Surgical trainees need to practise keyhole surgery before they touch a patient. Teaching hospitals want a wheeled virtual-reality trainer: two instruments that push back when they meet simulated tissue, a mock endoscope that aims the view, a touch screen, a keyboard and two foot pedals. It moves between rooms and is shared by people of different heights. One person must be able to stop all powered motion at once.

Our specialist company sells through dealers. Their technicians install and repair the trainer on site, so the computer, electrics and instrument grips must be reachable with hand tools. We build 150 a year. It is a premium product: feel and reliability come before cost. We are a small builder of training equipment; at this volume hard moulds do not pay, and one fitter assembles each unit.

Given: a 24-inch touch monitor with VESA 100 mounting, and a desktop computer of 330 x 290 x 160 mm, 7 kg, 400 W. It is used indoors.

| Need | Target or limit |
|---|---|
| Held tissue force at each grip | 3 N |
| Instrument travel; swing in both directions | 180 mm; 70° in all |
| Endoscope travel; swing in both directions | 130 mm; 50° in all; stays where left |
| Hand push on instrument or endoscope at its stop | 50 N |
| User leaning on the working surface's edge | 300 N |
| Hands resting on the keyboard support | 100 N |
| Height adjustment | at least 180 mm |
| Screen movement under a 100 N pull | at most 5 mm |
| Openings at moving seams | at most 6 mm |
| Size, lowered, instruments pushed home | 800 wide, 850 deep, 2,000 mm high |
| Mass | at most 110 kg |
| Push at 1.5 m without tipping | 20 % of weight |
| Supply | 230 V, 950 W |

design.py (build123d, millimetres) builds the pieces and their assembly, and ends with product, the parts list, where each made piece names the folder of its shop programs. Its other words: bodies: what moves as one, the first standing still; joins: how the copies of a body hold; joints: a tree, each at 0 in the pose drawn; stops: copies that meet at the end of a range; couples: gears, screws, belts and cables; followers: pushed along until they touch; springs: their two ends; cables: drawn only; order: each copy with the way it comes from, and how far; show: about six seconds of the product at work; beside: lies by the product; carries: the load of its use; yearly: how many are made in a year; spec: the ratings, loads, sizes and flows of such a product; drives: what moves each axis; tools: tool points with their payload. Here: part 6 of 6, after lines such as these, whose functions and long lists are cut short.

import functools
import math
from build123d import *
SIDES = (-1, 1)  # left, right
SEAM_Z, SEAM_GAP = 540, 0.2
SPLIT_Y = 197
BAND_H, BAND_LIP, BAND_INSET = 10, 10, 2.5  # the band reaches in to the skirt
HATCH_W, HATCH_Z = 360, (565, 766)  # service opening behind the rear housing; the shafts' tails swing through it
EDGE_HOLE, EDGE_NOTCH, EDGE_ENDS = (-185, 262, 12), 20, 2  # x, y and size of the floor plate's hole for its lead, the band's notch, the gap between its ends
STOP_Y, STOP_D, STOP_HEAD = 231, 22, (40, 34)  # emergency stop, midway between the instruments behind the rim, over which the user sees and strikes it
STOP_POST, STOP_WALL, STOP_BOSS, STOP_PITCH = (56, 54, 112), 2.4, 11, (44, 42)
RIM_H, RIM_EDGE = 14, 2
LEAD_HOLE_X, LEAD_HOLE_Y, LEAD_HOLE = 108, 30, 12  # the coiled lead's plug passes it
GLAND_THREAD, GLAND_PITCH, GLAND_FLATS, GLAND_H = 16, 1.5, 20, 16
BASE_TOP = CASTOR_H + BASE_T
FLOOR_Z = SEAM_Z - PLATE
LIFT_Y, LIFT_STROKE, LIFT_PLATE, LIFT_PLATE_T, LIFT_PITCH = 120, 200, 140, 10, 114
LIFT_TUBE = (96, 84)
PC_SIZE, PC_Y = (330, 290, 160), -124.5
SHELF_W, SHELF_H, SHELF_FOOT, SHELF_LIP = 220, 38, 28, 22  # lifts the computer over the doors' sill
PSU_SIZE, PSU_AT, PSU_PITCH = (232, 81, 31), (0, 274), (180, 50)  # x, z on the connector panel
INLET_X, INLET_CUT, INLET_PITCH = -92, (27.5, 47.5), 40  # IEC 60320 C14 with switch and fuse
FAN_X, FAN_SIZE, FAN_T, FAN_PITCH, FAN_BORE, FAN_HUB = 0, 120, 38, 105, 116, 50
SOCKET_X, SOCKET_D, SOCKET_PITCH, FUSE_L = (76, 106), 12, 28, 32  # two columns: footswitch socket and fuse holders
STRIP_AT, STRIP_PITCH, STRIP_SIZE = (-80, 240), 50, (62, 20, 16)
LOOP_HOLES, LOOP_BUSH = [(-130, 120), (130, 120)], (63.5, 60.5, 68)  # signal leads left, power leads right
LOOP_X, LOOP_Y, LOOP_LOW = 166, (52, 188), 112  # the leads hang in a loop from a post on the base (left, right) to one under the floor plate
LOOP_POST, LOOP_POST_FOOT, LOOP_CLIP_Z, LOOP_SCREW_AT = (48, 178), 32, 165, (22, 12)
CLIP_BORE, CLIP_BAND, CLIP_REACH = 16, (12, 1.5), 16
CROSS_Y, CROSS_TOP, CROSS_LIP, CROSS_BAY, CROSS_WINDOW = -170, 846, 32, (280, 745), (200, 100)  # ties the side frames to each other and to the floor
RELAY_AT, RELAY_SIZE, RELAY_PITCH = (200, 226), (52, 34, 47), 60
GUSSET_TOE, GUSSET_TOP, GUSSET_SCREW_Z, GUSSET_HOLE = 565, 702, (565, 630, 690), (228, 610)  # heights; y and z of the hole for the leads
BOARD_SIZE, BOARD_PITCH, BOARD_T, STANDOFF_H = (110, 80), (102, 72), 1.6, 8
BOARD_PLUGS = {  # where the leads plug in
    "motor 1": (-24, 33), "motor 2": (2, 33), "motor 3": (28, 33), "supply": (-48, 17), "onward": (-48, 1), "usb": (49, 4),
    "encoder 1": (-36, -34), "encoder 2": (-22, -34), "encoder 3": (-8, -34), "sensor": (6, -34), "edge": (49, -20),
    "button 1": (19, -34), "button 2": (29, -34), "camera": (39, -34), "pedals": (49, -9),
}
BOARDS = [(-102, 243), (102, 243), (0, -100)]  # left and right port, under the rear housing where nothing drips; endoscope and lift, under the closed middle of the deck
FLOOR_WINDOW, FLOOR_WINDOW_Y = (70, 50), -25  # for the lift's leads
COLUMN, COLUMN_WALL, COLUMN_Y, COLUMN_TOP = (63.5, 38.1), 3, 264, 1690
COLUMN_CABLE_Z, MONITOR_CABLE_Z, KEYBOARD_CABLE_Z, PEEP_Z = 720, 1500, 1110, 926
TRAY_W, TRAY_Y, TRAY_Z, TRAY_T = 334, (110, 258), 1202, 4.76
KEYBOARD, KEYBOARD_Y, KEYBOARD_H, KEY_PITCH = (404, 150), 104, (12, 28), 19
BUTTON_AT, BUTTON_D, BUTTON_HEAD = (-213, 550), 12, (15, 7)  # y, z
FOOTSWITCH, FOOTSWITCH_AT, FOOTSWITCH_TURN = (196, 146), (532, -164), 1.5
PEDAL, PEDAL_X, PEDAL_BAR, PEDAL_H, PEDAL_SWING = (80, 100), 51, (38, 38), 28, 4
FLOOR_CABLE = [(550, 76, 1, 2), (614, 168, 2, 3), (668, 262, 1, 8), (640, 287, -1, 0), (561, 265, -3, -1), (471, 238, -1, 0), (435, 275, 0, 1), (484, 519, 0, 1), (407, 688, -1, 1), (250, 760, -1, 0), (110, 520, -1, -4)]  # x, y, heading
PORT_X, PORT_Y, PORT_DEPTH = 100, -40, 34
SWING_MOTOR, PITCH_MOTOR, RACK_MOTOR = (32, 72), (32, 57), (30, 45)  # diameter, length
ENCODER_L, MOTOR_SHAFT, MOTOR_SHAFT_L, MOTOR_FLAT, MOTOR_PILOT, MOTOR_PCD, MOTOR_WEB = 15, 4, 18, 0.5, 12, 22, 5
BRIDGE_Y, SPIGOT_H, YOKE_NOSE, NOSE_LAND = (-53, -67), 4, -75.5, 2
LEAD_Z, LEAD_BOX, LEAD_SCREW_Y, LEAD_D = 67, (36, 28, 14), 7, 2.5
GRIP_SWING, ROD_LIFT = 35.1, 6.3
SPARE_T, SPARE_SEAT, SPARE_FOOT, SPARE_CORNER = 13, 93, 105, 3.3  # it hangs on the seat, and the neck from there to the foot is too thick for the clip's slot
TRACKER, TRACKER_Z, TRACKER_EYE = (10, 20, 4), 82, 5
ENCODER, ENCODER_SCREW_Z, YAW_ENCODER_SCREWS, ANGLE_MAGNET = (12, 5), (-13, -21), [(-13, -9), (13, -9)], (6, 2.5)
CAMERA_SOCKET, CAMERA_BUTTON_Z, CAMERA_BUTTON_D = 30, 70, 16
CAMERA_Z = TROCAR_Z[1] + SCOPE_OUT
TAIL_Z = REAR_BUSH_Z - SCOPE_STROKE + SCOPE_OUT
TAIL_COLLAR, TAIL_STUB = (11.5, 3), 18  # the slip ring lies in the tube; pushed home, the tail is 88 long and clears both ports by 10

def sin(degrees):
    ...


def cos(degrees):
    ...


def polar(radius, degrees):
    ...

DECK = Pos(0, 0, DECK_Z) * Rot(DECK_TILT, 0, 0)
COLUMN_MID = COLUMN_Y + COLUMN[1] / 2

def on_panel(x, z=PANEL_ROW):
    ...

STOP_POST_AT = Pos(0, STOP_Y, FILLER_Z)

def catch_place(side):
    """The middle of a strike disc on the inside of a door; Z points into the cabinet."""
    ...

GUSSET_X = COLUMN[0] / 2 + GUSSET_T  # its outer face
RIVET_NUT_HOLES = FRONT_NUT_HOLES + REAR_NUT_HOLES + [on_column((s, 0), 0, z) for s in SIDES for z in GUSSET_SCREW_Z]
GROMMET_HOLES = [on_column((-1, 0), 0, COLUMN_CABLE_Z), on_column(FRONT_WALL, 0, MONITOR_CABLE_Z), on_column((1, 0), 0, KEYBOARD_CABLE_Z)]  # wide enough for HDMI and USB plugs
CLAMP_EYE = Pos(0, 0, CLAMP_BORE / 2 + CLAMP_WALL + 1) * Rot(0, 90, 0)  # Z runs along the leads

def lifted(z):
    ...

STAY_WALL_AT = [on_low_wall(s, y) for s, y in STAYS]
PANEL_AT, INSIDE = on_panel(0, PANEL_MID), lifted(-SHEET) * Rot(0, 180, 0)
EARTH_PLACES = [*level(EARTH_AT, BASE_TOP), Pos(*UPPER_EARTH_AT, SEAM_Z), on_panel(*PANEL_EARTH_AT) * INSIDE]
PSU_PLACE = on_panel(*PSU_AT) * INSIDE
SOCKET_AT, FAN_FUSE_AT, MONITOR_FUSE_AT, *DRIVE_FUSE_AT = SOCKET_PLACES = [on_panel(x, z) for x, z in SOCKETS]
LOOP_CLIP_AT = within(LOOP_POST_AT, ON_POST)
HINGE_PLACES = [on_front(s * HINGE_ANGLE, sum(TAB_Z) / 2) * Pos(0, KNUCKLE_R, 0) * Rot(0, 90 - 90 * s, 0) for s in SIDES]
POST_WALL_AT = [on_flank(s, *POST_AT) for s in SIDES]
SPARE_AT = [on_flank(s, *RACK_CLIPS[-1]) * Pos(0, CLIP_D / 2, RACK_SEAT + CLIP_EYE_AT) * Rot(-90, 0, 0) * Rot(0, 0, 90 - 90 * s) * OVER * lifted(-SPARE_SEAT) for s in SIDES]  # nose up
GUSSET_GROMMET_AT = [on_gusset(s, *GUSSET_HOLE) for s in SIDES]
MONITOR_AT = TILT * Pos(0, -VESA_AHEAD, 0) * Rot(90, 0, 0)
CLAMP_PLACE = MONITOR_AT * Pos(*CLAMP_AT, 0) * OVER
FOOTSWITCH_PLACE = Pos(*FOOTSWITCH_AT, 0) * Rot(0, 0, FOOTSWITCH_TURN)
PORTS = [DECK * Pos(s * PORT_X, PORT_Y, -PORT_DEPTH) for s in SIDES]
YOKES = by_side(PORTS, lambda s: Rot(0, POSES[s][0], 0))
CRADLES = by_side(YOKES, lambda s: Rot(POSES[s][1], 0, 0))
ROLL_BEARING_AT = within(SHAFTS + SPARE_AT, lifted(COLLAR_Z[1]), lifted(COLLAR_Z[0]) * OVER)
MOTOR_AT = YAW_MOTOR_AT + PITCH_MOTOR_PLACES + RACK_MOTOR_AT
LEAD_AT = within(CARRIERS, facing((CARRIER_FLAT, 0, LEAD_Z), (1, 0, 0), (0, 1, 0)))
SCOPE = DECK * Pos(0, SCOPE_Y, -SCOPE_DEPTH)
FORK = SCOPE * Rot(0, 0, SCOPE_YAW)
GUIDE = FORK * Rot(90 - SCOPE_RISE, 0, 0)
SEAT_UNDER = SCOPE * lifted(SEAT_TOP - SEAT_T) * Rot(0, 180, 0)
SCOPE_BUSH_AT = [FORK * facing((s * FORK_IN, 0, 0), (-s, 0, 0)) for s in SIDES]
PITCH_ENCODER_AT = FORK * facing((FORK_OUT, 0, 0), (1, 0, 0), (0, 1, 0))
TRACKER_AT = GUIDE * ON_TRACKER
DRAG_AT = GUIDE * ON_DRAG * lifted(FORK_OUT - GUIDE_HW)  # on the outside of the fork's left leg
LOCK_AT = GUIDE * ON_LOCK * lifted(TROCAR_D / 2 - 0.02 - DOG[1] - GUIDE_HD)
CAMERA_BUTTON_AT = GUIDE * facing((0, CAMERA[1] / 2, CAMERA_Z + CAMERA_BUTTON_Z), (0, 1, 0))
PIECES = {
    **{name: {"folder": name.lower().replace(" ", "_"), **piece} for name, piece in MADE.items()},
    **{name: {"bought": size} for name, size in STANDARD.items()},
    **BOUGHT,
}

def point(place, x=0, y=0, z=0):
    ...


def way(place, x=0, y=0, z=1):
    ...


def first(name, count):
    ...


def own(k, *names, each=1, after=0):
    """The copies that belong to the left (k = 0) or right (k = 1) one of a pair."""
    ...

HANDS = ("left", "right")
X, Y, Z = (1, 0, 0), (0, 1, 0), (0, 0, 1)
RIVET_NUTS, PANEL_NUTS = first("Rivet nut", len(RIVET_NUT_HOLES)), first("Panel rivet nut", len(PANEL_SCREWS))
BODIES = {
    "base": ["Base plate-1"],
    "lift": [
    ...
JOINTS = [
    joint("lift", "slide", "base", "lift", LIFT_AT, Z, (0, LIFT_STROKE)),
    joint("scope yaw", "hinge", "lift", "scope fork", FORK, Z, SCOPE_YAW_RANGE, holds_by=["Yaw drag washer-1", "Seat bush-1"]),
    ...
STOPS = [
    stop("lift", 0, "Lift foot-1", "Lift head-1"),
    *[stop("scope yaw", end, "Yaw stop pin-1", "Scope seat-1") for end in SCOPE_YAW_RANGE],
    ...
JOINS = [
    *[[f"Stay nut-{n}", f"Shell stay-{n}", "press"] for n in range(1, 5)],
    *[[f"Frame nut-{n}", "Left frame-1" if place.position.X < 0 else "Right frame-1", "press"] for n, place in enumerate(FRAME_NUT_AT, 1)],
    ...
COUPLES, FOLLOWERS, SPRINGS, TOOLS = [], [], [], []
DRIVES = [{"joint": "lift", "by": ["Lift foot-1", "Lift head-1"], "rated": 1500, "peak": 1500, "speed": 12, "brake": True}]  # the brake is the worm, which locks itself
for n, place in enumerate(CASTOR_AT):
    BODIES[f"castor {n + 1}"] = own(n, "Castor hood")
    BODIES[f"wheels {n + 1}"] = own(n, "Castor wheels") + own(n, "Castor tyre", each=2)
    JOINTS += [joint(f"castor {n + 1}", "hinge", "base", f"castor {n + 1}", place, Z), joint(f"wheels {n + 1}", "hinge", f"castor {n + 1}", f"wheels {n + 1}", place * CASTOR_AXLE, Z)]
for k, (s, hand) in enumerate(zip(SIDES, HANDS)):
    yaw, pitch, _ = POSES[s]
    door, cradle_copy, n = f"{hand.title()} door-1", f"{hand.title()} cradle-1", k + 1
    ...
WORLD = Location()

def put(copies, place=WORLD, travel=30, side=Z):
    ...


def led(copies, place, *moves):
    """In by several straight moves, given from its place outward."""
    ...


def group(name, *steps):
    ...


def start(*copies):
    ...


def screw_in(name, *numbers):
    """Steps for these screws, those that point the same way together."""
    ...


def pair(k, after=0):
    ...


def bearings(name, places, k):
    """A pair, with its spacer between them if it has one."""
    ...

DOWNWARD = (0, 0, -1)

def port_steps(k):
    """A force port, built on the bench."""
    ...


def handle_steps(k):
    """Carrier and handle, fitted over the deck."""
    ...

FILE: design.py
def spare_steps(k):
    n, place = k + 1, SPARE_AT[k]
    return group(f"spare {n}", start(f"Port collar-{n + 2}"), *bearings("Roll", ROLL_BEARING_AT, k + 2), put(f"Spare nose-{n}", place, 28), put(f"Circlip-{n + 2}", place, 11, DOWNWARD), put(f"Grip spring-{n + 2}", place, 5),
                 put(f"Spare rod-{n}", place, 100), put(f"Rod pin-{n + 2}", place, 10, X), put(f"Rod magnet-{n + 2}", place, 4, DOWNWARD), put(f"Spare handle-{n}", place, 53), put(f"Spare lever-{n}", place, 20, X),
                 put(f"Spare pin-{n}", place, 15, Y))


def door_steps(k):
    hand, n, (a, b), place = HANDS[k], k + 1, pair(k), HINGE_PLACES[k]
    return group(f"{hand} door", start(f"{hand.title()} door-1"), put(f"Door knuckle-{n}", place, 10, Y), put(f"Strike-{n}", catch_place(SIDES[k]), 5), put(f"Hinge block-{n}", place, 20, Y),
                 put(f"Hinge pin-{a}", place, 36), put(f"Hinge pin-{b}", place, 36, DOWNWARD))


def holder_steps(k):
    s, n = SIDES[k], k + 1
    flank = POST_WALL_AT[k]
    return [put(f"Holder rack-{n}", flank), *screw_in("Rack screw", 3 * k + 1, 3 * k + 2, 3 * k + 3), put(own(k, "Holder clip", each=3), flank, 14),
            put(f"Holder plaque-{n}", flank), put(f"Holder post-{n}", flank), *screw_in("Post screw", n), put(f"Holder clip-{6 + n}", flank, 16),
            put(f"Lift button-{n}", WORLD, 18, (s, 0.03, 0.03)), put(f"Button nut-{n}", WORLD, 14, (-s, -0.03, -0.03))]


ORDER = [
    start("Base plate-1"),
    *[put(own(n, "Castor stem", "Castor hood", "Castor wheels") + own(n, "Castor tyre", each=2), WORLD, 18, DOWNWARD) for n in range(4)], put(first("Castor nut", 4), WORLD, 9),
    put(["Lift foot-1", "Lift head-1"]), *screw_in("Lift screw", 1, 2, 3, 4),
    *[group(f"stay {n}", start(f"Shell stay-{n}"), put(f"Stay nut-{n}", place, 5, DOWNWARD)) for n, place in enumerate(STAY_WALL_AT, 1)],
    *[put(f"@stay {n}") for n in range(1, 5)],
    put("Computer shelf-1"), *screw_in("Base screw", 7, 8, 9, 10), put("Computer-1"), put("Computer strap-1", WORLD, 205), *screw_in("Base screw", 1, 2, 3, 4, 5, 6),

    *[group(f"loop post {n}", start(f"Loop post-{n}"), put(f"Loop post nut-{n}", place, 5, DOWNWARD), put(f"Loop clip-{n}", place, 5), *screw_in("Clip screw", n)) for n, place in enumerate(LOOP_CLIP_AT, 1)],
    put("@loop post 1"), put("@loop post 2"), *screw_in("Loop post screw", 1, 2, 3, 4),
    put("Terminal strip-1"), *screw_in("Strip screw"), put(first("Earth lug", 3)), put(first("Toothed washer", 3)), *screw_in("Earth screw", 1, 2, 3),
    group("catch", start("Door catch-1"), *[put(f"Door magnet-{n}", catch_place(s), 6, DOWNWARD) for n, s in enumerate(SIDES, 1)]), put("@catch", WORLD, 65), put(first("Catch screw", 2), WORLD, 70),
    door_steps(0), door_steps(1),
    group("lower shell", start("Lower shell-1"), *[put(f"@{hand} door", WORLD, 40, Y) for hand in HANDS], put(PANEL_NUTS, PANEL_AT, 12)),
    put("@lower shell", WORLD, 460), *screw_in("Shell screw"),
    group("panel", start("Connector panel-1"), put("Mains inlet-1", PANEL_AT, 26), *screw_in("Inlet screw"), put(first("Inlet nut", 2), PANEL_AT, 8, DOWNWARD), put("Fan-1", PANEL_AT, 10, DOWNWARD), put("Fan guard-1", PANEL_AT, 5), *screw_in("Fan screw"),
          put(first("Fan nut", 4), PANEL_AT, 10, DOWNWARD), put(["Footswitch socket-1", "Fan fuse-1", "Monitor fuse-1", *first("Drive fuse", 2)], PANEL_AT, FUSE_L + 2), put(first("Socket nut", 5), PANEL_AT, FUSE_L, DOWNWARD),
          *screw_in("Earth stud"), *[put(copy, EARTH_PLACES[4], 12) for copy in ("Earth lug-5", "Toothed washer-5", "Earth nut-1")], put("Power supply-1", PSU_PLACE, 10), *screw_in("Supply screw")),
    put("@panel", PANEL_AT, 55), *screw_in("Panel screw"),
    group("skirt", start("Lift skirt-1"), put("Skirt hoop-1", WORLD, 10, DOWNWARD)),
    group("floor", start("Floor plate-1"), put("Seam band-1", WORLD, 12, DOWNWARD), put("Safety edge-1", WORLD, 5, DOWNWARD), put("@loop post 3", WORLD, 10, DOWNWARD), put("@loop post 4", WORLD, 10, DOWNWARD),
          *screw_in("Loop post screw", 5, 6, 7, 8), put("@skirt", WORLD, 190, DOWNWARD), *screw_in("Skirt screw"), put("Column foot-1"), *screw_in("Foot bolt"),
          put(first("Foot nut", 4), WORLD, 12, DOWNWARD)),
    *[group(f"{hand} gusset", start(f"{hand.title()} gusset-1"), put(f"Grommet-{k + 4}", GUSSET_GROMMET_AT[k], 8)) for k, hand in enumerate(HANDS)],
    put("@floor", WORLD, 240), *[put(f"@{hand} gusset", WORLD, 10, (s, 0, 0)) for s, hand in zip(SIDES, HANDS)], *screw_in("Lift screw", 5, 6, 7, 8),
    put("Earth lug-4"), put("Toothed washer-4"), *screw_in("Earth screw", 4), put(first("Riser grommet", 2), WORLD, 12),
    *[group(f"{hand} frame", start(f"{hand.title()} frame-1"), put(own(k, "Frame nut", each=2), DECK, 5, DOWNWARD), put(own(k, "Frame nut", each=3, after=4), WORLD, 5, (SIDES[k], 0, 0))) for k, hand in enumerate(HANDS)],
    *[put(f"@{hand} frame") for hand in HANDS], put("Cross frame-1", WORLD, 45, (0, -1, 0)), *screw_in("Frame screw"), *screw_in("Cross screw"),
    group("stop", start("Stop post-1"), put(first("Stop post insert", 4), WORLD, 10, DOWNWARD), put("Emergency stop-1", WORLD, 46), put("Stop nut-1", WORLD, STOP_POST[2], DOWNWARD)),
    group("filler", start("Housing filler-1"), put("Grommet-6", WORLD, 8), put("@stop", WORLD, 5), *screw_in("Stop post screw")),
    group("column", start("Column-1"), *[put(nut, place, 12) for nut, place in zip(RIVET_NUTS, RIVET_NUT_HOLES)], put("Grommet-1", GROMMET_HOLES[0], 8), put("@filler", WORLD, 10, (0, -1, 0)), *screw_in("Filler screw")),
    put("@column", WORLD, 45, Y), put(first("Column screw", 4), WORLD, 50, Y), *screw_in("Gusset screw"), put(first("Housing standoff", 2), WORLD, 12, Y),
    put(first("Board standoff", 12), WORLD, 8), put(first("Drive board", 3)), *screw_in("Board screw"), put("Drive relay-1"), *screw_in("Relay screw"),
    group("upper shell", start("Upper shell-1"), *holder_steps(0), *holder_steps(1), put("Deck rim-1", DECK)),
    put("@upper shell", WORLD, 400),
    *port_steps(0), *port_steps(1),
    group("fork", start("Scope fork-1"), *[put(f"Fork bush-{n}", place, 5) for n, place in enumerate(SCOPE_BUSH_AT, 1)],
          put("Scope guide-1", FORK, 50), *[put(f"Guide trunnion-{n}", FORK, 13, (s, 0, 0)) for n, s in enumerate(SIDES, 1)], put("Yaw stop pin-1", FORK, 16, DOWNWARD),
          put("Pitch stop pin-1", FORK, 41, (-1, 0, 0)), put("Pitch drag washer-1", GUIDE, 30, Y), *[put(washer, DRAG_AT, 5) for washer in ("Pitch drag washer-2", "Backing washer-1", "Wave washer-1")], *screw_in("Drag screw"),
          put("Pitch magnet-1", FORK, 5, X), put("Pitch encoder-1", FORK, 5, X), *screw_in("Pitch encoder screw")),
    group("scope gimbal", start("Scope seat-1"), put("Seat bush-1", SCOPE, 6), put("Seat bush-2", SCOPE, 6, DOWNWARD), put("Yaw drag washer-1", SCOPE, 5), put("@fork", SCOPE, 16), put("Fork axle-1", SCOPE, 42, DOWNWARD),
          put("Yaw magnet-1", SCOPE, 5, DOWNWARD), put("Yaw encoder-1", SCOPE, 12, DOWNWARD), *screw_in("Yaw encoder screw"), put(first("Scope post", 2), SCOPE), *screw_in("Seat screw")),
    group("deck", start("Port plate-1"), put(first("Lead gland", 2), DECK, 8, DOWNWARD), put("@scope gimbal", DECK, 30, DOWNWARD), *screw_in("Deck screw", 5, 6),
          *[put(f"@{hand} port", DECK, 40, DOWNWARD) for hand in HANDS], *screw_in("Port screw")),
    led("@deck", DECK, (0, 0, 60), (0, 25, 0), (0, 0, 280)), *screw_in("Deck screw", 1, 2, 3, 4),
    put("Deck cover-1", DECK, 40), put("Scope lid-1", DECK, 20),
    *handle_steps(0), *handle_steps(1),
    group("camera", start("Camera head-1"), put("Camera button-1", CAMERA_BUTTON_AT, 16), put("Scope tube-1", GUIDE, 32, DOWNWARD)),
    group("endoscope", start("Trocar-1"), put("Tube bush-2", GUIDE, 91, DOWNWARD), put("Drag ring-1", GUIDE, 13), put("Tube bush-1", GUIDE, 11), put("Tube tracker-1", TRACKER_AT, 5),
          put("@camera", GUIDE, 190), put("Slip ring-1", GUIDE, TAIL_STUB + 2, DOWNWARD)),
    put("@endoscope", GUIDE, 190), put("Trocar screw-1", LOCK_AT, 6),
    put("Column sleeve-1", WORLD, 720), *screw_in("Sleeve screw"), *[put(f"Grommet-{n}", GROMMET_HOLES[n - 1], 8) for n in (2, 3)], put("Column plug-1", WORLD, 14),
    group("tray", start("Tray bracket-1"), put("Tray-1"), *screw_in("Tray screw")),
    put("@tray", WORLD, 30, (0, -1, 0)), *screw_in("Bracket screw"), put(first("Keyboard pad", 4)), put("Keyboard-1"),
    put(["Mount base-1", "Mount knuckle-1", "Mount plate-1"], WORLD, 30, (0, -1, 0)), *screw_in("Mount screw"), put(["Monitor-1", "Screen-1"], MONITOR_AT), *screw_in("Monitor screw"),
    put("Cable clamp-1", CLAMP_PLACE, 10),
    put("Rear housing-1", WORLD, 120, Y), *screw_in("Housing screw"),
    spare_steps(0), spare_steps(1),
    *[led(f"@spare {n}", place, (0, SPARE_FOOT - SPARE_SEAT + 1, 0), (0, 0, 40)) for n, place in enumerate(POST_WALL_AT, 1)],
    put(["Footswitch-1", *first("Pedal", 2)]),
]

SHOW = [
    {"move": {"left insertion": 90, "right insertion": 110, "scope pitch": 22, "scope.slide": 50, "lift": 15}, "seconds": 1.3},
    {"move": {"left yaw": -8, "left pitch": 42, "left roll": 70, "left swivel": -70, "right yaw": 16, "right pitch": 20, "right roll": -35, "scope yaw": 8, "scope.turn": 30, "lift": 30}, "seconds": 1.3},
    {"move": {"left insertion": 60, "right insertion": 70, "left grip": GRIP_SWING, "right grip": GRIP_SWING, "right pedal": PEDAL_SWING}, "seconds": 0.9},
    {"move": {"left insertion": 170, "left yaw": 18, "right yaw": -10, "right pitch": -18, "right roll": 60, "scope yaw": -8, "scope.turn": -20, "right grip": 0, "right pedal": 0}, "seconds": 1.4},
    {"move": {"left insertion": 90, "right insertion": 110, "left yaw": 0, "left pitch": 0, "left roll": 0, "left swivel": 0, "left grip": 0, "right yaw": 0, "right pitch": 0, "right roll": 0, "scope yaw": 0, "scope.turn": 0}, "seconds": 1.2},
]


# ---------------------------------------------------------------- cables


def via(body, at, heading, place=WORLD):
    return [body, point(place, *at), way(place, *Vector(heading).normalized())]


def cable(d, colour, *stops):
    return {"d": d, "finish": f"{colour} rubber", "through": list(stops)}


BACK, AHEAD, LEFT, RIGHT, UPWARD = Y, (0, -1, 0), (-1, 0, 0), X, Z
PLUG_Z = SEAM_Z + STANDOFF_H + BOARD_T + 7
LOOM_Z, LOOM_Y = SEAM_Z + 28, CROSS_Y + 4  # the leads run down the cross frame and lie over the floor plate, outside the sweep of the shafts' tails; their ties are left off
BAY_Z = HATCH_Z[0] + 17  # over the hatch's sill, to the boards under the rear housing
PC_BACK = PC_Y + PC_SIZE[1] / 2
MAINS = ("brown", "blue", "#8fbf2a")  # live, neutral, earth
POLES = ("red", "black")


def plug(board, name, pole=0.0, leaving=False):
    """At a plug of a drive board, heading into it or, if leaving, out of it."""
    x, y = BOARDS[board][0] + BOARD_PLUGS[name][0], BOARDS[board][1] + BOARD_PLUGS[name][1] + pole
    return via("lift", (x, y, PLUG_Z), UPWARD if leaving else DOWNWARD)


def along_floor(start, board, name, pole=0.0):
    """From a point over the floor plate to a plug, low enough for the shafts' tails to pass over."""
    end = plug(board, name, pole)
    heading = (Vector(*end[1][:2]) - Vector(*start)).normalized()
    return [*[via("lift", (at.X, at.Y, LOOM_Z), tuple(heading)) for at in (Vector(*start), Vector(*end[1][:2]) - heading * 14)], end]


def to_the_bay(lane, board, name):
    """Back over the floor plate, between gusset and riser, and over the sill to a port's board."""
    end = plug(board, name)
    return [*[via("lift", (lane, LIFT_Y + dy, LOOM_Z), BACK) for dy in (-60, 10)], via("lift", (end[1][0], end[1][1] - 22, BAY_Z), BACK), end]


def across(toward, k):
    """Lead k through the grommets of both gussets."""
    (y, z), (a, b) = GUSSET_HOLE, polar(5, 72 * k)
    return [via("lift", (toward * s * (GUSSET_X + 10), y + a, z + b), (toward, 0, 0)) for s in SIDES]


def terminal(end, k, heading):
    """A screw terminal of the power supply. Left end: live, neutral, earth. Right end: four plus, then three minus."""
    return via("base", (end * (PSU_SIZE[0] - 17) / 2, 9.5 * (k - 3), 19), heading, PSU_PLACE)


def holder_lead(place, side):
    """Out of the side terminal of a fuse holder."""
    return via("base", (6 * side, 0, 10 - FUSE_L), (side, 0, 0), place)


def relay(k, row, heading):
    """Coil, first and second pole."""
    return via("lift", (RELAY_AT[0] + 14 * (k - 1), RELAY_AT[1] + 9 * row, SEAM_Z + RELAY_SIZE[2] - 4), heading)


def strip(k, side):
    return via("base", (STRIP_AT[0] + 12 * (k - 1), STRIP_AT[1] + side * STRIP_SIZE[1] / 2, BASE_TOP + 9), AHEAD)


def lug(body, place, heading):
    return via(body, (18, 0, 2.5), heading, place)


def riser(side, k, count):
    """Lead k of a bundle: down through the clip on the base, round a loop that gives 200 of slack, and up through the second clip and the floor plate."""
    (a, b), s = polar(5.3 if k else 0, 360 * k / (count - 1)), SIDES[side]
    x, (riser_x, y) = s * (LOOP_X - CLIP_BORE / 2 - CLIP_BAND[1]) + a, LOOP_HOLES[side]
    down, up, turn = LOOP_Y[side] - s * b, y + s * b, LOOP_LOW + abs(y - LOOP_Y[side]) / 2
    return [*[via("base", (x, down, z), DOWNWARD) for z in (BASE_TOP + LOOP_CLIP_Z + 7, BASE_TOP + LOOP_CLIP_Z - 7, turn)], via("base", (x, (down + up) / 2, LOOP_LOW + b), (0, -s, 0)), via("base", (x, up, turn), UPWARD),
            *[via("lift", (x, up, FLOOR_Z - LOOP_CLIP_Z + dz), UPWARD) for dz in (-7, 7)], *[via("lift", (riser_x + a, up, z), UPWARD) for z in (FLOOR_Z - 20, SEAM_Z + 4)]]


def power_lead(k):
    """From behind the connector panel to the right riser."""
    a, b = polar(5.3 if k else 0, 360 * k / 8)
    return [*[via("base", (LOOP_X - 16 + a, LOOP_Y[1] + dy, BASE_TOP + LOOP_CLIP_Z + dz + b), heading) for dy, dz, heading in ((62, 18, (0, -1, 0.5)), (26, 31, AHEAD))], *riser(1, k, 9)]


def down_the_frame(x):
    return [via("lift", (x, LOOM_Y, z), DOWNWARD) for z in (CROSS_BAY[1] - 15, LOOM_Z + 22)]


def computer_lead(k):
    """From a socket of the computer to the left riser."""
    a, b = polar(5.3 if k else 0, 360 * k / 5)
    return [via("base", (16 - LOOP_X + a, PC_BACK, BASE_TOP + SHELF_H + PC_SIZE[2] - 8 + b), BACK), *riser(0, k, 6)]


def up_the_column(dx, dy, top):
    y = COLUMN_MID + dy
    return [via("lift", (-90 + dx, SPLIT_Y + 40, COLUMN_CABLE_Z - 40 + dx), (0.1, 0.8, 0.8)), via("lift", (-COLUMN[0] / 2 - 8, y, COLUMN_CABLE_Z - dx), RIGHT), via("lift", (-COLUMN[0] / 2 + 5, y, COLUMN_CABLE_Z - dx), RIGHT),
            via("lift", (dx, y, COLUMN_CABLE_Z + 30), UPWARD), via("lift", (dx, y, top), UPWARD)]


def coiled_lead(k, turns=20, radius=7.5):
    """From the lead housing round the outer side of the port, through the gland in the deck, forward under the port plate and down the cross frame."""
    s, hand = SIDES[k], HANDS[k]
    hole = DECK * Pos(s * LEAD_HOLE_X, LEAD_HOLE_Y)
    tip = (LEAD_AT[k] * lifted(LEAD_BOX[0] + 12)).position
    spine = Edge.make_bezier(tip, tip + Vector(way(DECK, s * 44, 14, 4)), (hole * Pos(s * 110, 14, 16)).position, (hole * Pos(s * 22, 0, 12)).position)
    up, coils = Vector(way(DECK)), []
    for q in range(4 * turns + 1):
        t, turn = q / (4 * turns), 90 * q
        across = (spine % t).cross(up).normalized()
        over = across.cross(spine % t)
        heading = (across * cos(turn) - over * sin(turn)) * radius + (spine % t) * (spine.length / turns / math.tau)
        coils.append(via(f"{hand} shaft" if q < 2 * turns else "lift", tuple(spine @ t + (over * cos(turn) + across * sin(turn)) * radius), tuple(heading)))
    return [via(f"{hand} shaft", (0, 0, -8), Z, LEAD_AT[k]), via(f"{hand} shaft", (0, 0, LEAD_BOX[0]), Z, LEAD_AT[k]), *coils, via("lift", (0, 0, -2), DOWNWARD, hole),
            via("lift", (0, 0, -RIM_H - GLAND_H), DOWNWARD, hole), via("lift", (-s * 8, 0, -RIM_H - GLAND_H - 8), (-s, 0, 0), hole), via("lift", (-s * 16, 0, -RIM_H - GLAND_H + 2), UPWARD, hole),
            *[via("lift", (s * x, y, -RIM_H - 2), heading, DECK) for x, y, heading in ((80, LEAD_HOLE_Y, (-s, 0, 0)), (50, 0, AHEAD), (52, -100, AHEAD))],
            via("lift", (s * 64, -160, 830), (0, -0.2, -1)), *down_the_frame(s * 66), via("lift", (s * 68, CROSS_Y + 30, LOOM_Z), BACK), *to_the_bay(s * 72, k, "sensor")]


def motor_leads(k):
    """Motor lead and encoder lead of each of a port's drives, side by side. Those on the cradle climb to the pivot and run along the yoke to the bracket."""
    s, hand, leads = SIDES[k], HANDS[k], []
    cradle, yoke = f"{hand} cradle", f"{hand} yoke"
    climbs = ([(s * 34, 34, -134, (-s * 0.6, -0.3, -0.3)), (s * 24, 8, -126, (0, -0.6, 0.8)), (s * 24, 10, -92, (0, 0.15, 1)), (s * 24, 10, -56, UPWARD)], [(s * 54, -42, -66, (-s, 0, 0.5)), (s * 34, -20, -46, (-s * 0.3, 0.7, 0.7))])
    for m, size in enumerate((SWING_MOTOR, PITCH_MOTOR, RACK_MOTOR)):
        for name, apart in (("motor", 0), ("encoder", 3.2)):
            way_down = [via(cradle if m else "lift", (size[0] / 2 + 0.5, 0, 1.6 - apart - size[1] - ENCODER_L / 2), X, MOTOR_AT[k + 2 * m])]
            x = s * (PORT_X + (0, 24, 31)[m] + apart)
            if m:
                z = 5 * m - 14
                way_down += [*[via(cradle, (u + s * apart, v, w), heading, CRADLES[k]) for u, v, w, heading in climbs[m - 1]], *[via(yoke, (s * (32 + apart), y, z), AHEAD, YOKES[k]) for y in (-30, YOKE_NOSE)],
                             via("lift", (s * (33 + apart), -104, z - 4), (0, -1, -0.2), PORTS[k]), via("lift", (x, LOOM_Y + 2, 815), (0, -0.15, -1)), *down_the_frame(x)]
            else:  # down in front of the cross frame and through its window, well off the edges
                x -= s * 24
                way_down += [via("lift", (x, CROSS_Y + dy, (SEAM_Z + CROSS_BAY[1]) / 2 + dz), heading) for dy, dz, heading in ((-20, 45, DOWNWARD), (0, 0, (0, 1, -1)), (14, -45, DOWNWARD))]
            leads.append(cable(3, "black", *way_down, via("lift", (x, CROSS_Y + 30, LOOM_Z), BACK), *to_the_bay(s * (76 + 6.4 * m + apart), k, f"{name} {m + 1}")))
    return leads


# Rails. 230 V, 4.5 A: inlet (switch, fuse, filter) - terminal block - power supply and computer. The earth ends on a stud of its own in the base plate; from there it goes on to the terminal block, the connector panel and the floor plate.
# 24 V, 20.9 A: power supply - fuse 1 A - fan, and emergency stop - relay coil; fuse 2.5 A - monitor (1.7 A); fuse 10 A - relay - left board; fuse 10 A - relay - right board - front board.
# The emergency stop drops the relay, which cuts all seven drives; released, the bridges sleep until the user starts them again. Each board's watchdog and the mains switch cut them too.
# Whenever a board sleeps or has no supply, its three brake relays fall back and short the motors. An instrument then sinks at 0.3 m/s at most and lands with 0.03 J, and a gimbal leans over at under 60 degrees a second.
# 5 V, 0.3 A, and 3.3 V: on each board for its controller, encoders and sensors, from its 24 V or else from the USB, so that no zero is lost in a stop. USB: computer - boards, keyboard, touch screen.
# Each bridge (3.5 A, 6 A peak) reports its current to the controller, which closes a current loop on it and holds each winding to its rated heat. A port draws 5.1 A rated, and its windings 10.2 A at their peak.
# Left and right board: bridges 1 to 3 drive yaw, pitch and insertion, inputs 1 to 3 read their encoders, "sensor" reads roll, grip and tilt through the coiled lead; their switch inputs are spare.
# No port swings to find its zero. The tilt sensor in the carrier gives yaw and pitch to 2 degrees, and so names the next index pulse (one in 24 and 14.4 degrees); insertion is zeroed where the instrument rests, on its cushion.
# Front board: bridge 1 drives the lift (3 A; meanwhile the ports only carry their own weight) and input 3 counts its Hall pulses; inputs 1 and 2 read the endoscope's yaw and pitch, "sensor" its tube; bridges 2 and 3 are spare.
# The tube's depth and horizon are zeroed with the camera button, pushed home and upright. That button (through the slip ring), each lift button and the pedals have a keyed socket of their own.
# The lift runs only while a button is held. A touch of the safety edge over the closing seam, a break in its lead ("edge") or a rise in the motor's current stops it and sends it up 20.
CABLES = [
    *[cable(2.6, MAINS[k], via("base", (7 - 7 * k, -12, -24), DOWNWARD, on_panel(INLET_X)), strip(k, 1)) for k in range(2)],
    cable(2.6, MAINS[2], via("base", (-7, -12, -24), DOWNWARD, on_panel(INLET_X)), lug("base", EARTH_PLACES[0], LEFT)),
    cable(2.6, MAINS[2], lug("base", EARTH_PLACES[1], RIGHT), via("base", (-100, 272, BASE_TOP + 20), RIGHT), strip(2, 1)),
    cable(2.6, MAINS[2], lug("base", EARTH_PLACES[4], RIGHT), via("base", (-72, 296, BASE_TOP + 22), AHEAD), strip(2, 1)),
    cable(2.6, MAINS[2], lug("base", EARTH_PLACES[2], RIGHT), via("base", (130, 258, 200), UPWARD), *power_lead(1), via("lift", (152, 150, SEAM_Z + 22), BACK), lug("lift", EARTH_PLACES[3], LEFT)),
    *[cable(2.6, MAINS[k], strip(k, -1), via("base", (12 * k - 100, 212, BASE_TOP + 50), UPWARD), terminal(-1, k, DOWNWARD)) for k in range(3)],
    cable(6.5, "black", strip(1, -1), via("base", (-105, 170, BASE_TOP + 30), AHEAD), via("base", (-110, PC_BACK, BASE_TOP + SHELF_H + 50), AHEAD)),
    *[cable(d, POLES[0], terminal(1, k, Z), via("base", (0, 0, -FUSE_L - 26), (0, -1, 0), holder), via("base", (0, 0, -FUSE_L), Z, holder)) for k, (d, holder) in enumerate(zip((3.4, 3.4, 1.6, 1.6), SOCKET_PLACES[:0:-1]))],
    cable(1.6, POLES[0], holder_lead(FAN_FUSE_AT, 1), via("base", (-FAN_SIZE / 2, 0, 10 - FUSE_L), X, on_panel(FAN_X))),
    cable(1.6, POLES[1], terminal(1, 4, Z), via("base", (-FAN_SIZE / 2 - 26, 48, -40), (0, -1, 0.4), on_panel(FAN_X)), via("base", (-FAN_SIZE / 2, 12, 10 - FUSE_L), X, on_panel(FAN_X))),
    cable(1.6, POLES[0], holder_lead(FAN_FUSE_AT, -1), via("base", (128, 280, 225), UPWARD), *power_lead(2), via("lift", (130, 190, 640), (-0.3, 0.7, 1)), via("lift", (50, STOP_Y, 720), (-1, 0, 0.4)),
          *[via("lift", (4, 0, z), UPWARD, STOP_POST_AT) for z in (-12, STOP_POST[2] - 44)]),
    cable(1.6, POLES[0], *[via("lift", (-4, 0, z), DOWNWARD, STOP_POST_AT) for z in (STOP_POST[2] - 44, -12)], via("lift", (50, STOP_Y + 4, 714), (1, 0, -0.4)), relay(0, 1, DOWNWARD)),
    cable(1.6, POLES[1], relay(0, -1, UPWARD), via("lift", (120, 244, 606), (-1, 0.3, 0)), plug(1, "supply", 2.54)),
    *[cable(3.4, POLES[0], holder_lead(holder, -1), via("base", (-18, 10, 6 - FUSE_L), (-1, 1, -0.5), holder), via("base", (130 + 6 * k, 284, 244), UPWARD), *power_lead(3 + k),
            via("lift", (152 + 5 * k, 195, 612), (0.6, 1, 0.2)), relay(k + 1, 1, DOWNWARD)) for k, holder in enumerate(DRIVE_FUSE_AT)],
    cable(3.4, POLES[0], relay(1, -1, UPWARD), via("lift", (160, 222, 618), LEFT), *across(-1, 0), via("lift", (-115, 248, 600), (-1, 0.4, -0.4)), plug(0, "supply", -2.54)),
    cable(3.4, POLES[0], relay(2, -1, UPWARD), via("lift", (130, 244, 624), (-1, 0.3, 0)), plug(1, "supply", -2.54)),
    cable(3.4, POLES[1], terminal(1, 5, Z), *power_lead(5), via("lift", (105, 195, 604), (-0.5, 1, 0.2)), *across(-1, 1), via("lift", (-115, 253, 600), (-1, 0.4, -0.4)), plug(0, "supply", 2.54)),
    cable(3.4, POLES[1], terminal(1, 6, Z), *power_lead(6), via("lift", (100, 200, 596), (-0.6, 1, 0)), plug(1, "supply", 2.54)),
    *[cable(3.4, POLES[k], plug(1, "onward", 5.08 * k - 2.54, True), via("lift", (50 + 5 * k, SPLIT_Y + 16, BAY_Z), AHEAD), *[via("lift", (50 + 5 * k, y, LOOM_Z), AHEAD) for y in (LIFT_Y, 50)],
            *along_floor((20 + 5 * k, -10), 2, "supply", 5.08 * k - 2.54)) for k in range(2)],
    cable(4, "black", *computer_lead(1), via("lift", (-90, 195, 594), (0.6, 1, 0)), plug(0, "usb")),
    cable(4, "black", *computer_lead(2), via("lift", (-105, 195, 604), (0.5, 1, 0.2)), *across(1, 2), via("lift", (115, 240, 598), (1, 0.3, -0.4)), plug(1, "usb")),
    cable(4, "black", *computer_lead(3), *along_floor((-40, 16), 2, "usb")),
    *[cable(d, colour, *source, *up_the_column(dx, dy, MONITOR_CABLE_Z - 26), via("lift", (dx, COLUMN_Y + 4, MONITOR_CABLE_Z + dy), AHEAD), via("lift", (dx, COLUMN_Y - 4, MONITOR_CABLE_Z + dy), AHEAD),
            via("lift", (32 + dx, COLUMN_Y - 16, MONITOR_CABLE_Z - 26 + dy), RIGHT),  # slack for the swivel
            *[via("monitor", (dx / 2, 0.65 * dy, z), Z, CLAMP_PLACE * CLAMP_EYE) for z in (-6, 6)], via("monitor", (130 + 3 * dx, -122, 5), Z, MONITOR_AT))
      for source, d, colour, dx, dy in ((computer_lead(0), 6, "black", 0, 4), (computer_lead(4), 4, "black", -5, -2),  # touch, 24 V and its return
                                        ([holder_lead(MONITOR_FUSE_AT, -1), via("base", (142, 284, 235), UPWARD), *power_lead(0), via("lift", (100, 195, 600), (-0.5, 1, 0.2)), *across(-1, 3)], 2, POLES[0], 4, -3.4),
                                        ([terminal(1, 4, Z), *power_lead(8), via("lift", (97, 195, 600), (-0.5, 1, 0.2)), *across(-1, 4)], 2, POLES[1], 6.4, -0.8))],
    cable(3.5, "black", *computer_lead(5), *up_the_column(0, -5.5, KEYBOARD_CABLE_Z - 24), via("lift", (COLUMN[0] / 2 - 5, COLUMN_MID, KEYBOARD_CABLE_Z), RIGHT), via("lift", (COLUMN[0] / 2 + 2, COLUMN_MID, KEYBOARD_CABLE_Z + 1), (1, 0, 0.3)),
          via("lift", (70, COLUMN_MID, TRAY_Z - 20), (0.2, 0, 1)), via("lift", (75, KEYBOARD_Y + KEYBOARD[1], TRAY_Z + 16), AHEAD)),
    *motor_leads(0), *motor_leads(1),
    *[cable(2.5, "#0c0c0c", *coiled_lead(k)) for k in range(2)],
    *[cable(d, "black", via("lift", (x, LIFT_Y - LIFT_TUBE[0] / 2 - 80, FLOOR_Z - 52), AHEAD), via("lift", (x, FLOOR_WINDOW_Y - 8, SEAM_Z), UPWARD), via("lift", (x - 10, -56, LOOM_Z + 4), AHEAD), plug(2, name))
      for d, x, name in ((5, -4, "motor 1"), (3, 4, "encoder 3"))],
    cable(3, "black", via("lift", (0, 0, 16), Z, SEAT_UNDER), *down_the_frame(-36), plug(2, "encoder 1")),
    cable(3, "black", via("scope fork", (0, -17, ENCODER[1]), Z, PITCH_ENCODER_AT), via("lift", (36, -2, -60), DOWNWARD, SCOPE), via("lift", (30, -2, -118), (0, -0.3, -1), SCOPE), *down_the_frame(-22), plug(2, "encoder 2")),
    cable(2.2, "black", via("scope guide", (0, -TRACKER[1] / 2, 2), AHEAD, TRACKER_AT), *[via("scope guide", (7, -5, z), DOWNWARD, GUIDE) for z in (52, 30)], via("scope guide", (4, -16, 14), (0, -1, -0.5), GUIDE),
          via("lift", (0, -56, -70), DOWNWARD, SCOPE), via("lift", (4, -52, -118), (0, 0.5, -1), SCOPE), *down_the_frame(10), plug(2, "sensor")),
    *[cable(1.4, pole, via("scope", (s, 0, CAMERA_Z + CAMERA_BUTTON_Z - 6), DOWNWARD, GUIDE), via("scope", (s, 0, TAIL_Z + TAIL_STUB), DOWNWARD, GUIDE)) for s, pole in zip(SIDES, POLES)],
    *[cable(1.4, pole, via("scope", (s, 0, TAIL_Z - TAIL_COLLAR[1]), DOWNWARD, GUIDE), via("scope guide", (s, -22, TAIL_Z - TAIL_COLLAR[1]), UPWARD, GUIDE), via("scope fork", (s + 14, 14, -76), DOWNWARD, FORK),
            via("lift", (s + 18, 12, -118), (0, -0.3, -1), SCOPE), *down_the_frame(26 + s), plug(2, "camera", s)) for s, pole in zip(SIDES, POLES)],
    *[cable(3, "black", via("lift", (s * 267, *BUTTON_AT), (-s, 0, 0)), via("lift", (s * 150, -215, 580), (-s, 0, 0)), via("lift", (s * 50, CROSS_Y, 604), BACK), plug(2, f"button {n}")) for n, s in enumerate(SIDES, 1)],
    cable(2.2, "black", via("lift", (EDGE_HOLE[0], EDGE_HOLE[1] + 9, SEAM_Z - BAND_H), AHEAD), via("lift", (*EDGE_HOLE[:2], SEAM_Z), UPWARD), via("lift", (-168, SPLIT_Y + 16, BAY_Z), AHEAD),
          via("lift", (-170, LIFT_Y, LOOM_Z), AHEAD), *along_floor((-120, 20), 2, "edge")),
    cable(4, "black", via("base", (0, 0, -14), DOWNWARD, SOCKET_AT), via("base", (120, 262, 190), (0.3, 0, 1)), *power_lead(7), *along_floor((100, 50), 2, "pedals")),
    cable(4.5, "#6c7890", via("base", (0, FOOTSWITCH[1], 12), Y, FOOTSWITCH_PLACE), *[via("base", (x, y, 2.5), (u, v, 0)) for x, y, u, v in FLOOR_CABLE], via("base", (0, 0, 5), DOWNWARD, SOCKET_AT)),
]

product = {
    "name": "Laparoscopic surgery training simulator",
    "yearly": 150,
    "pieces": PIECES,
    "bodies": BODIES,
    "joins": JOINS,
    "joints": JOINTS,
    "stops": STOPS,
    "couples": COUPLES,
    "followers": FOLLOWERS,
    "springs": SPRINGS,
    "drives": DRIVES,
    "tools": TOOLS,
    "cables": CABLES,
    "order": ORDER,
    "show": SHOW,
    "beside": ["Footswitch-1", *first("Pedal", 2)],
    "carries": [{"on": ["Deck rim-1"], "newtons": 300}, {"on": ["Tray-1"], "newtons": 100}],  # a trainee leans on the rim, or rests both hands on the keyboard
    "spec": {
        "grams": 85000,
        "volts": 230,
        "watts": 950,
        "loads": [{"on": copy, "newtons": 50, "way": [*X]} for copy in ("Handle-2", "Camera head-1")],  # a hand pushes an instrument against its stop
        "mates": [["Mount plate-1", "VESA 100"]],
    },
}
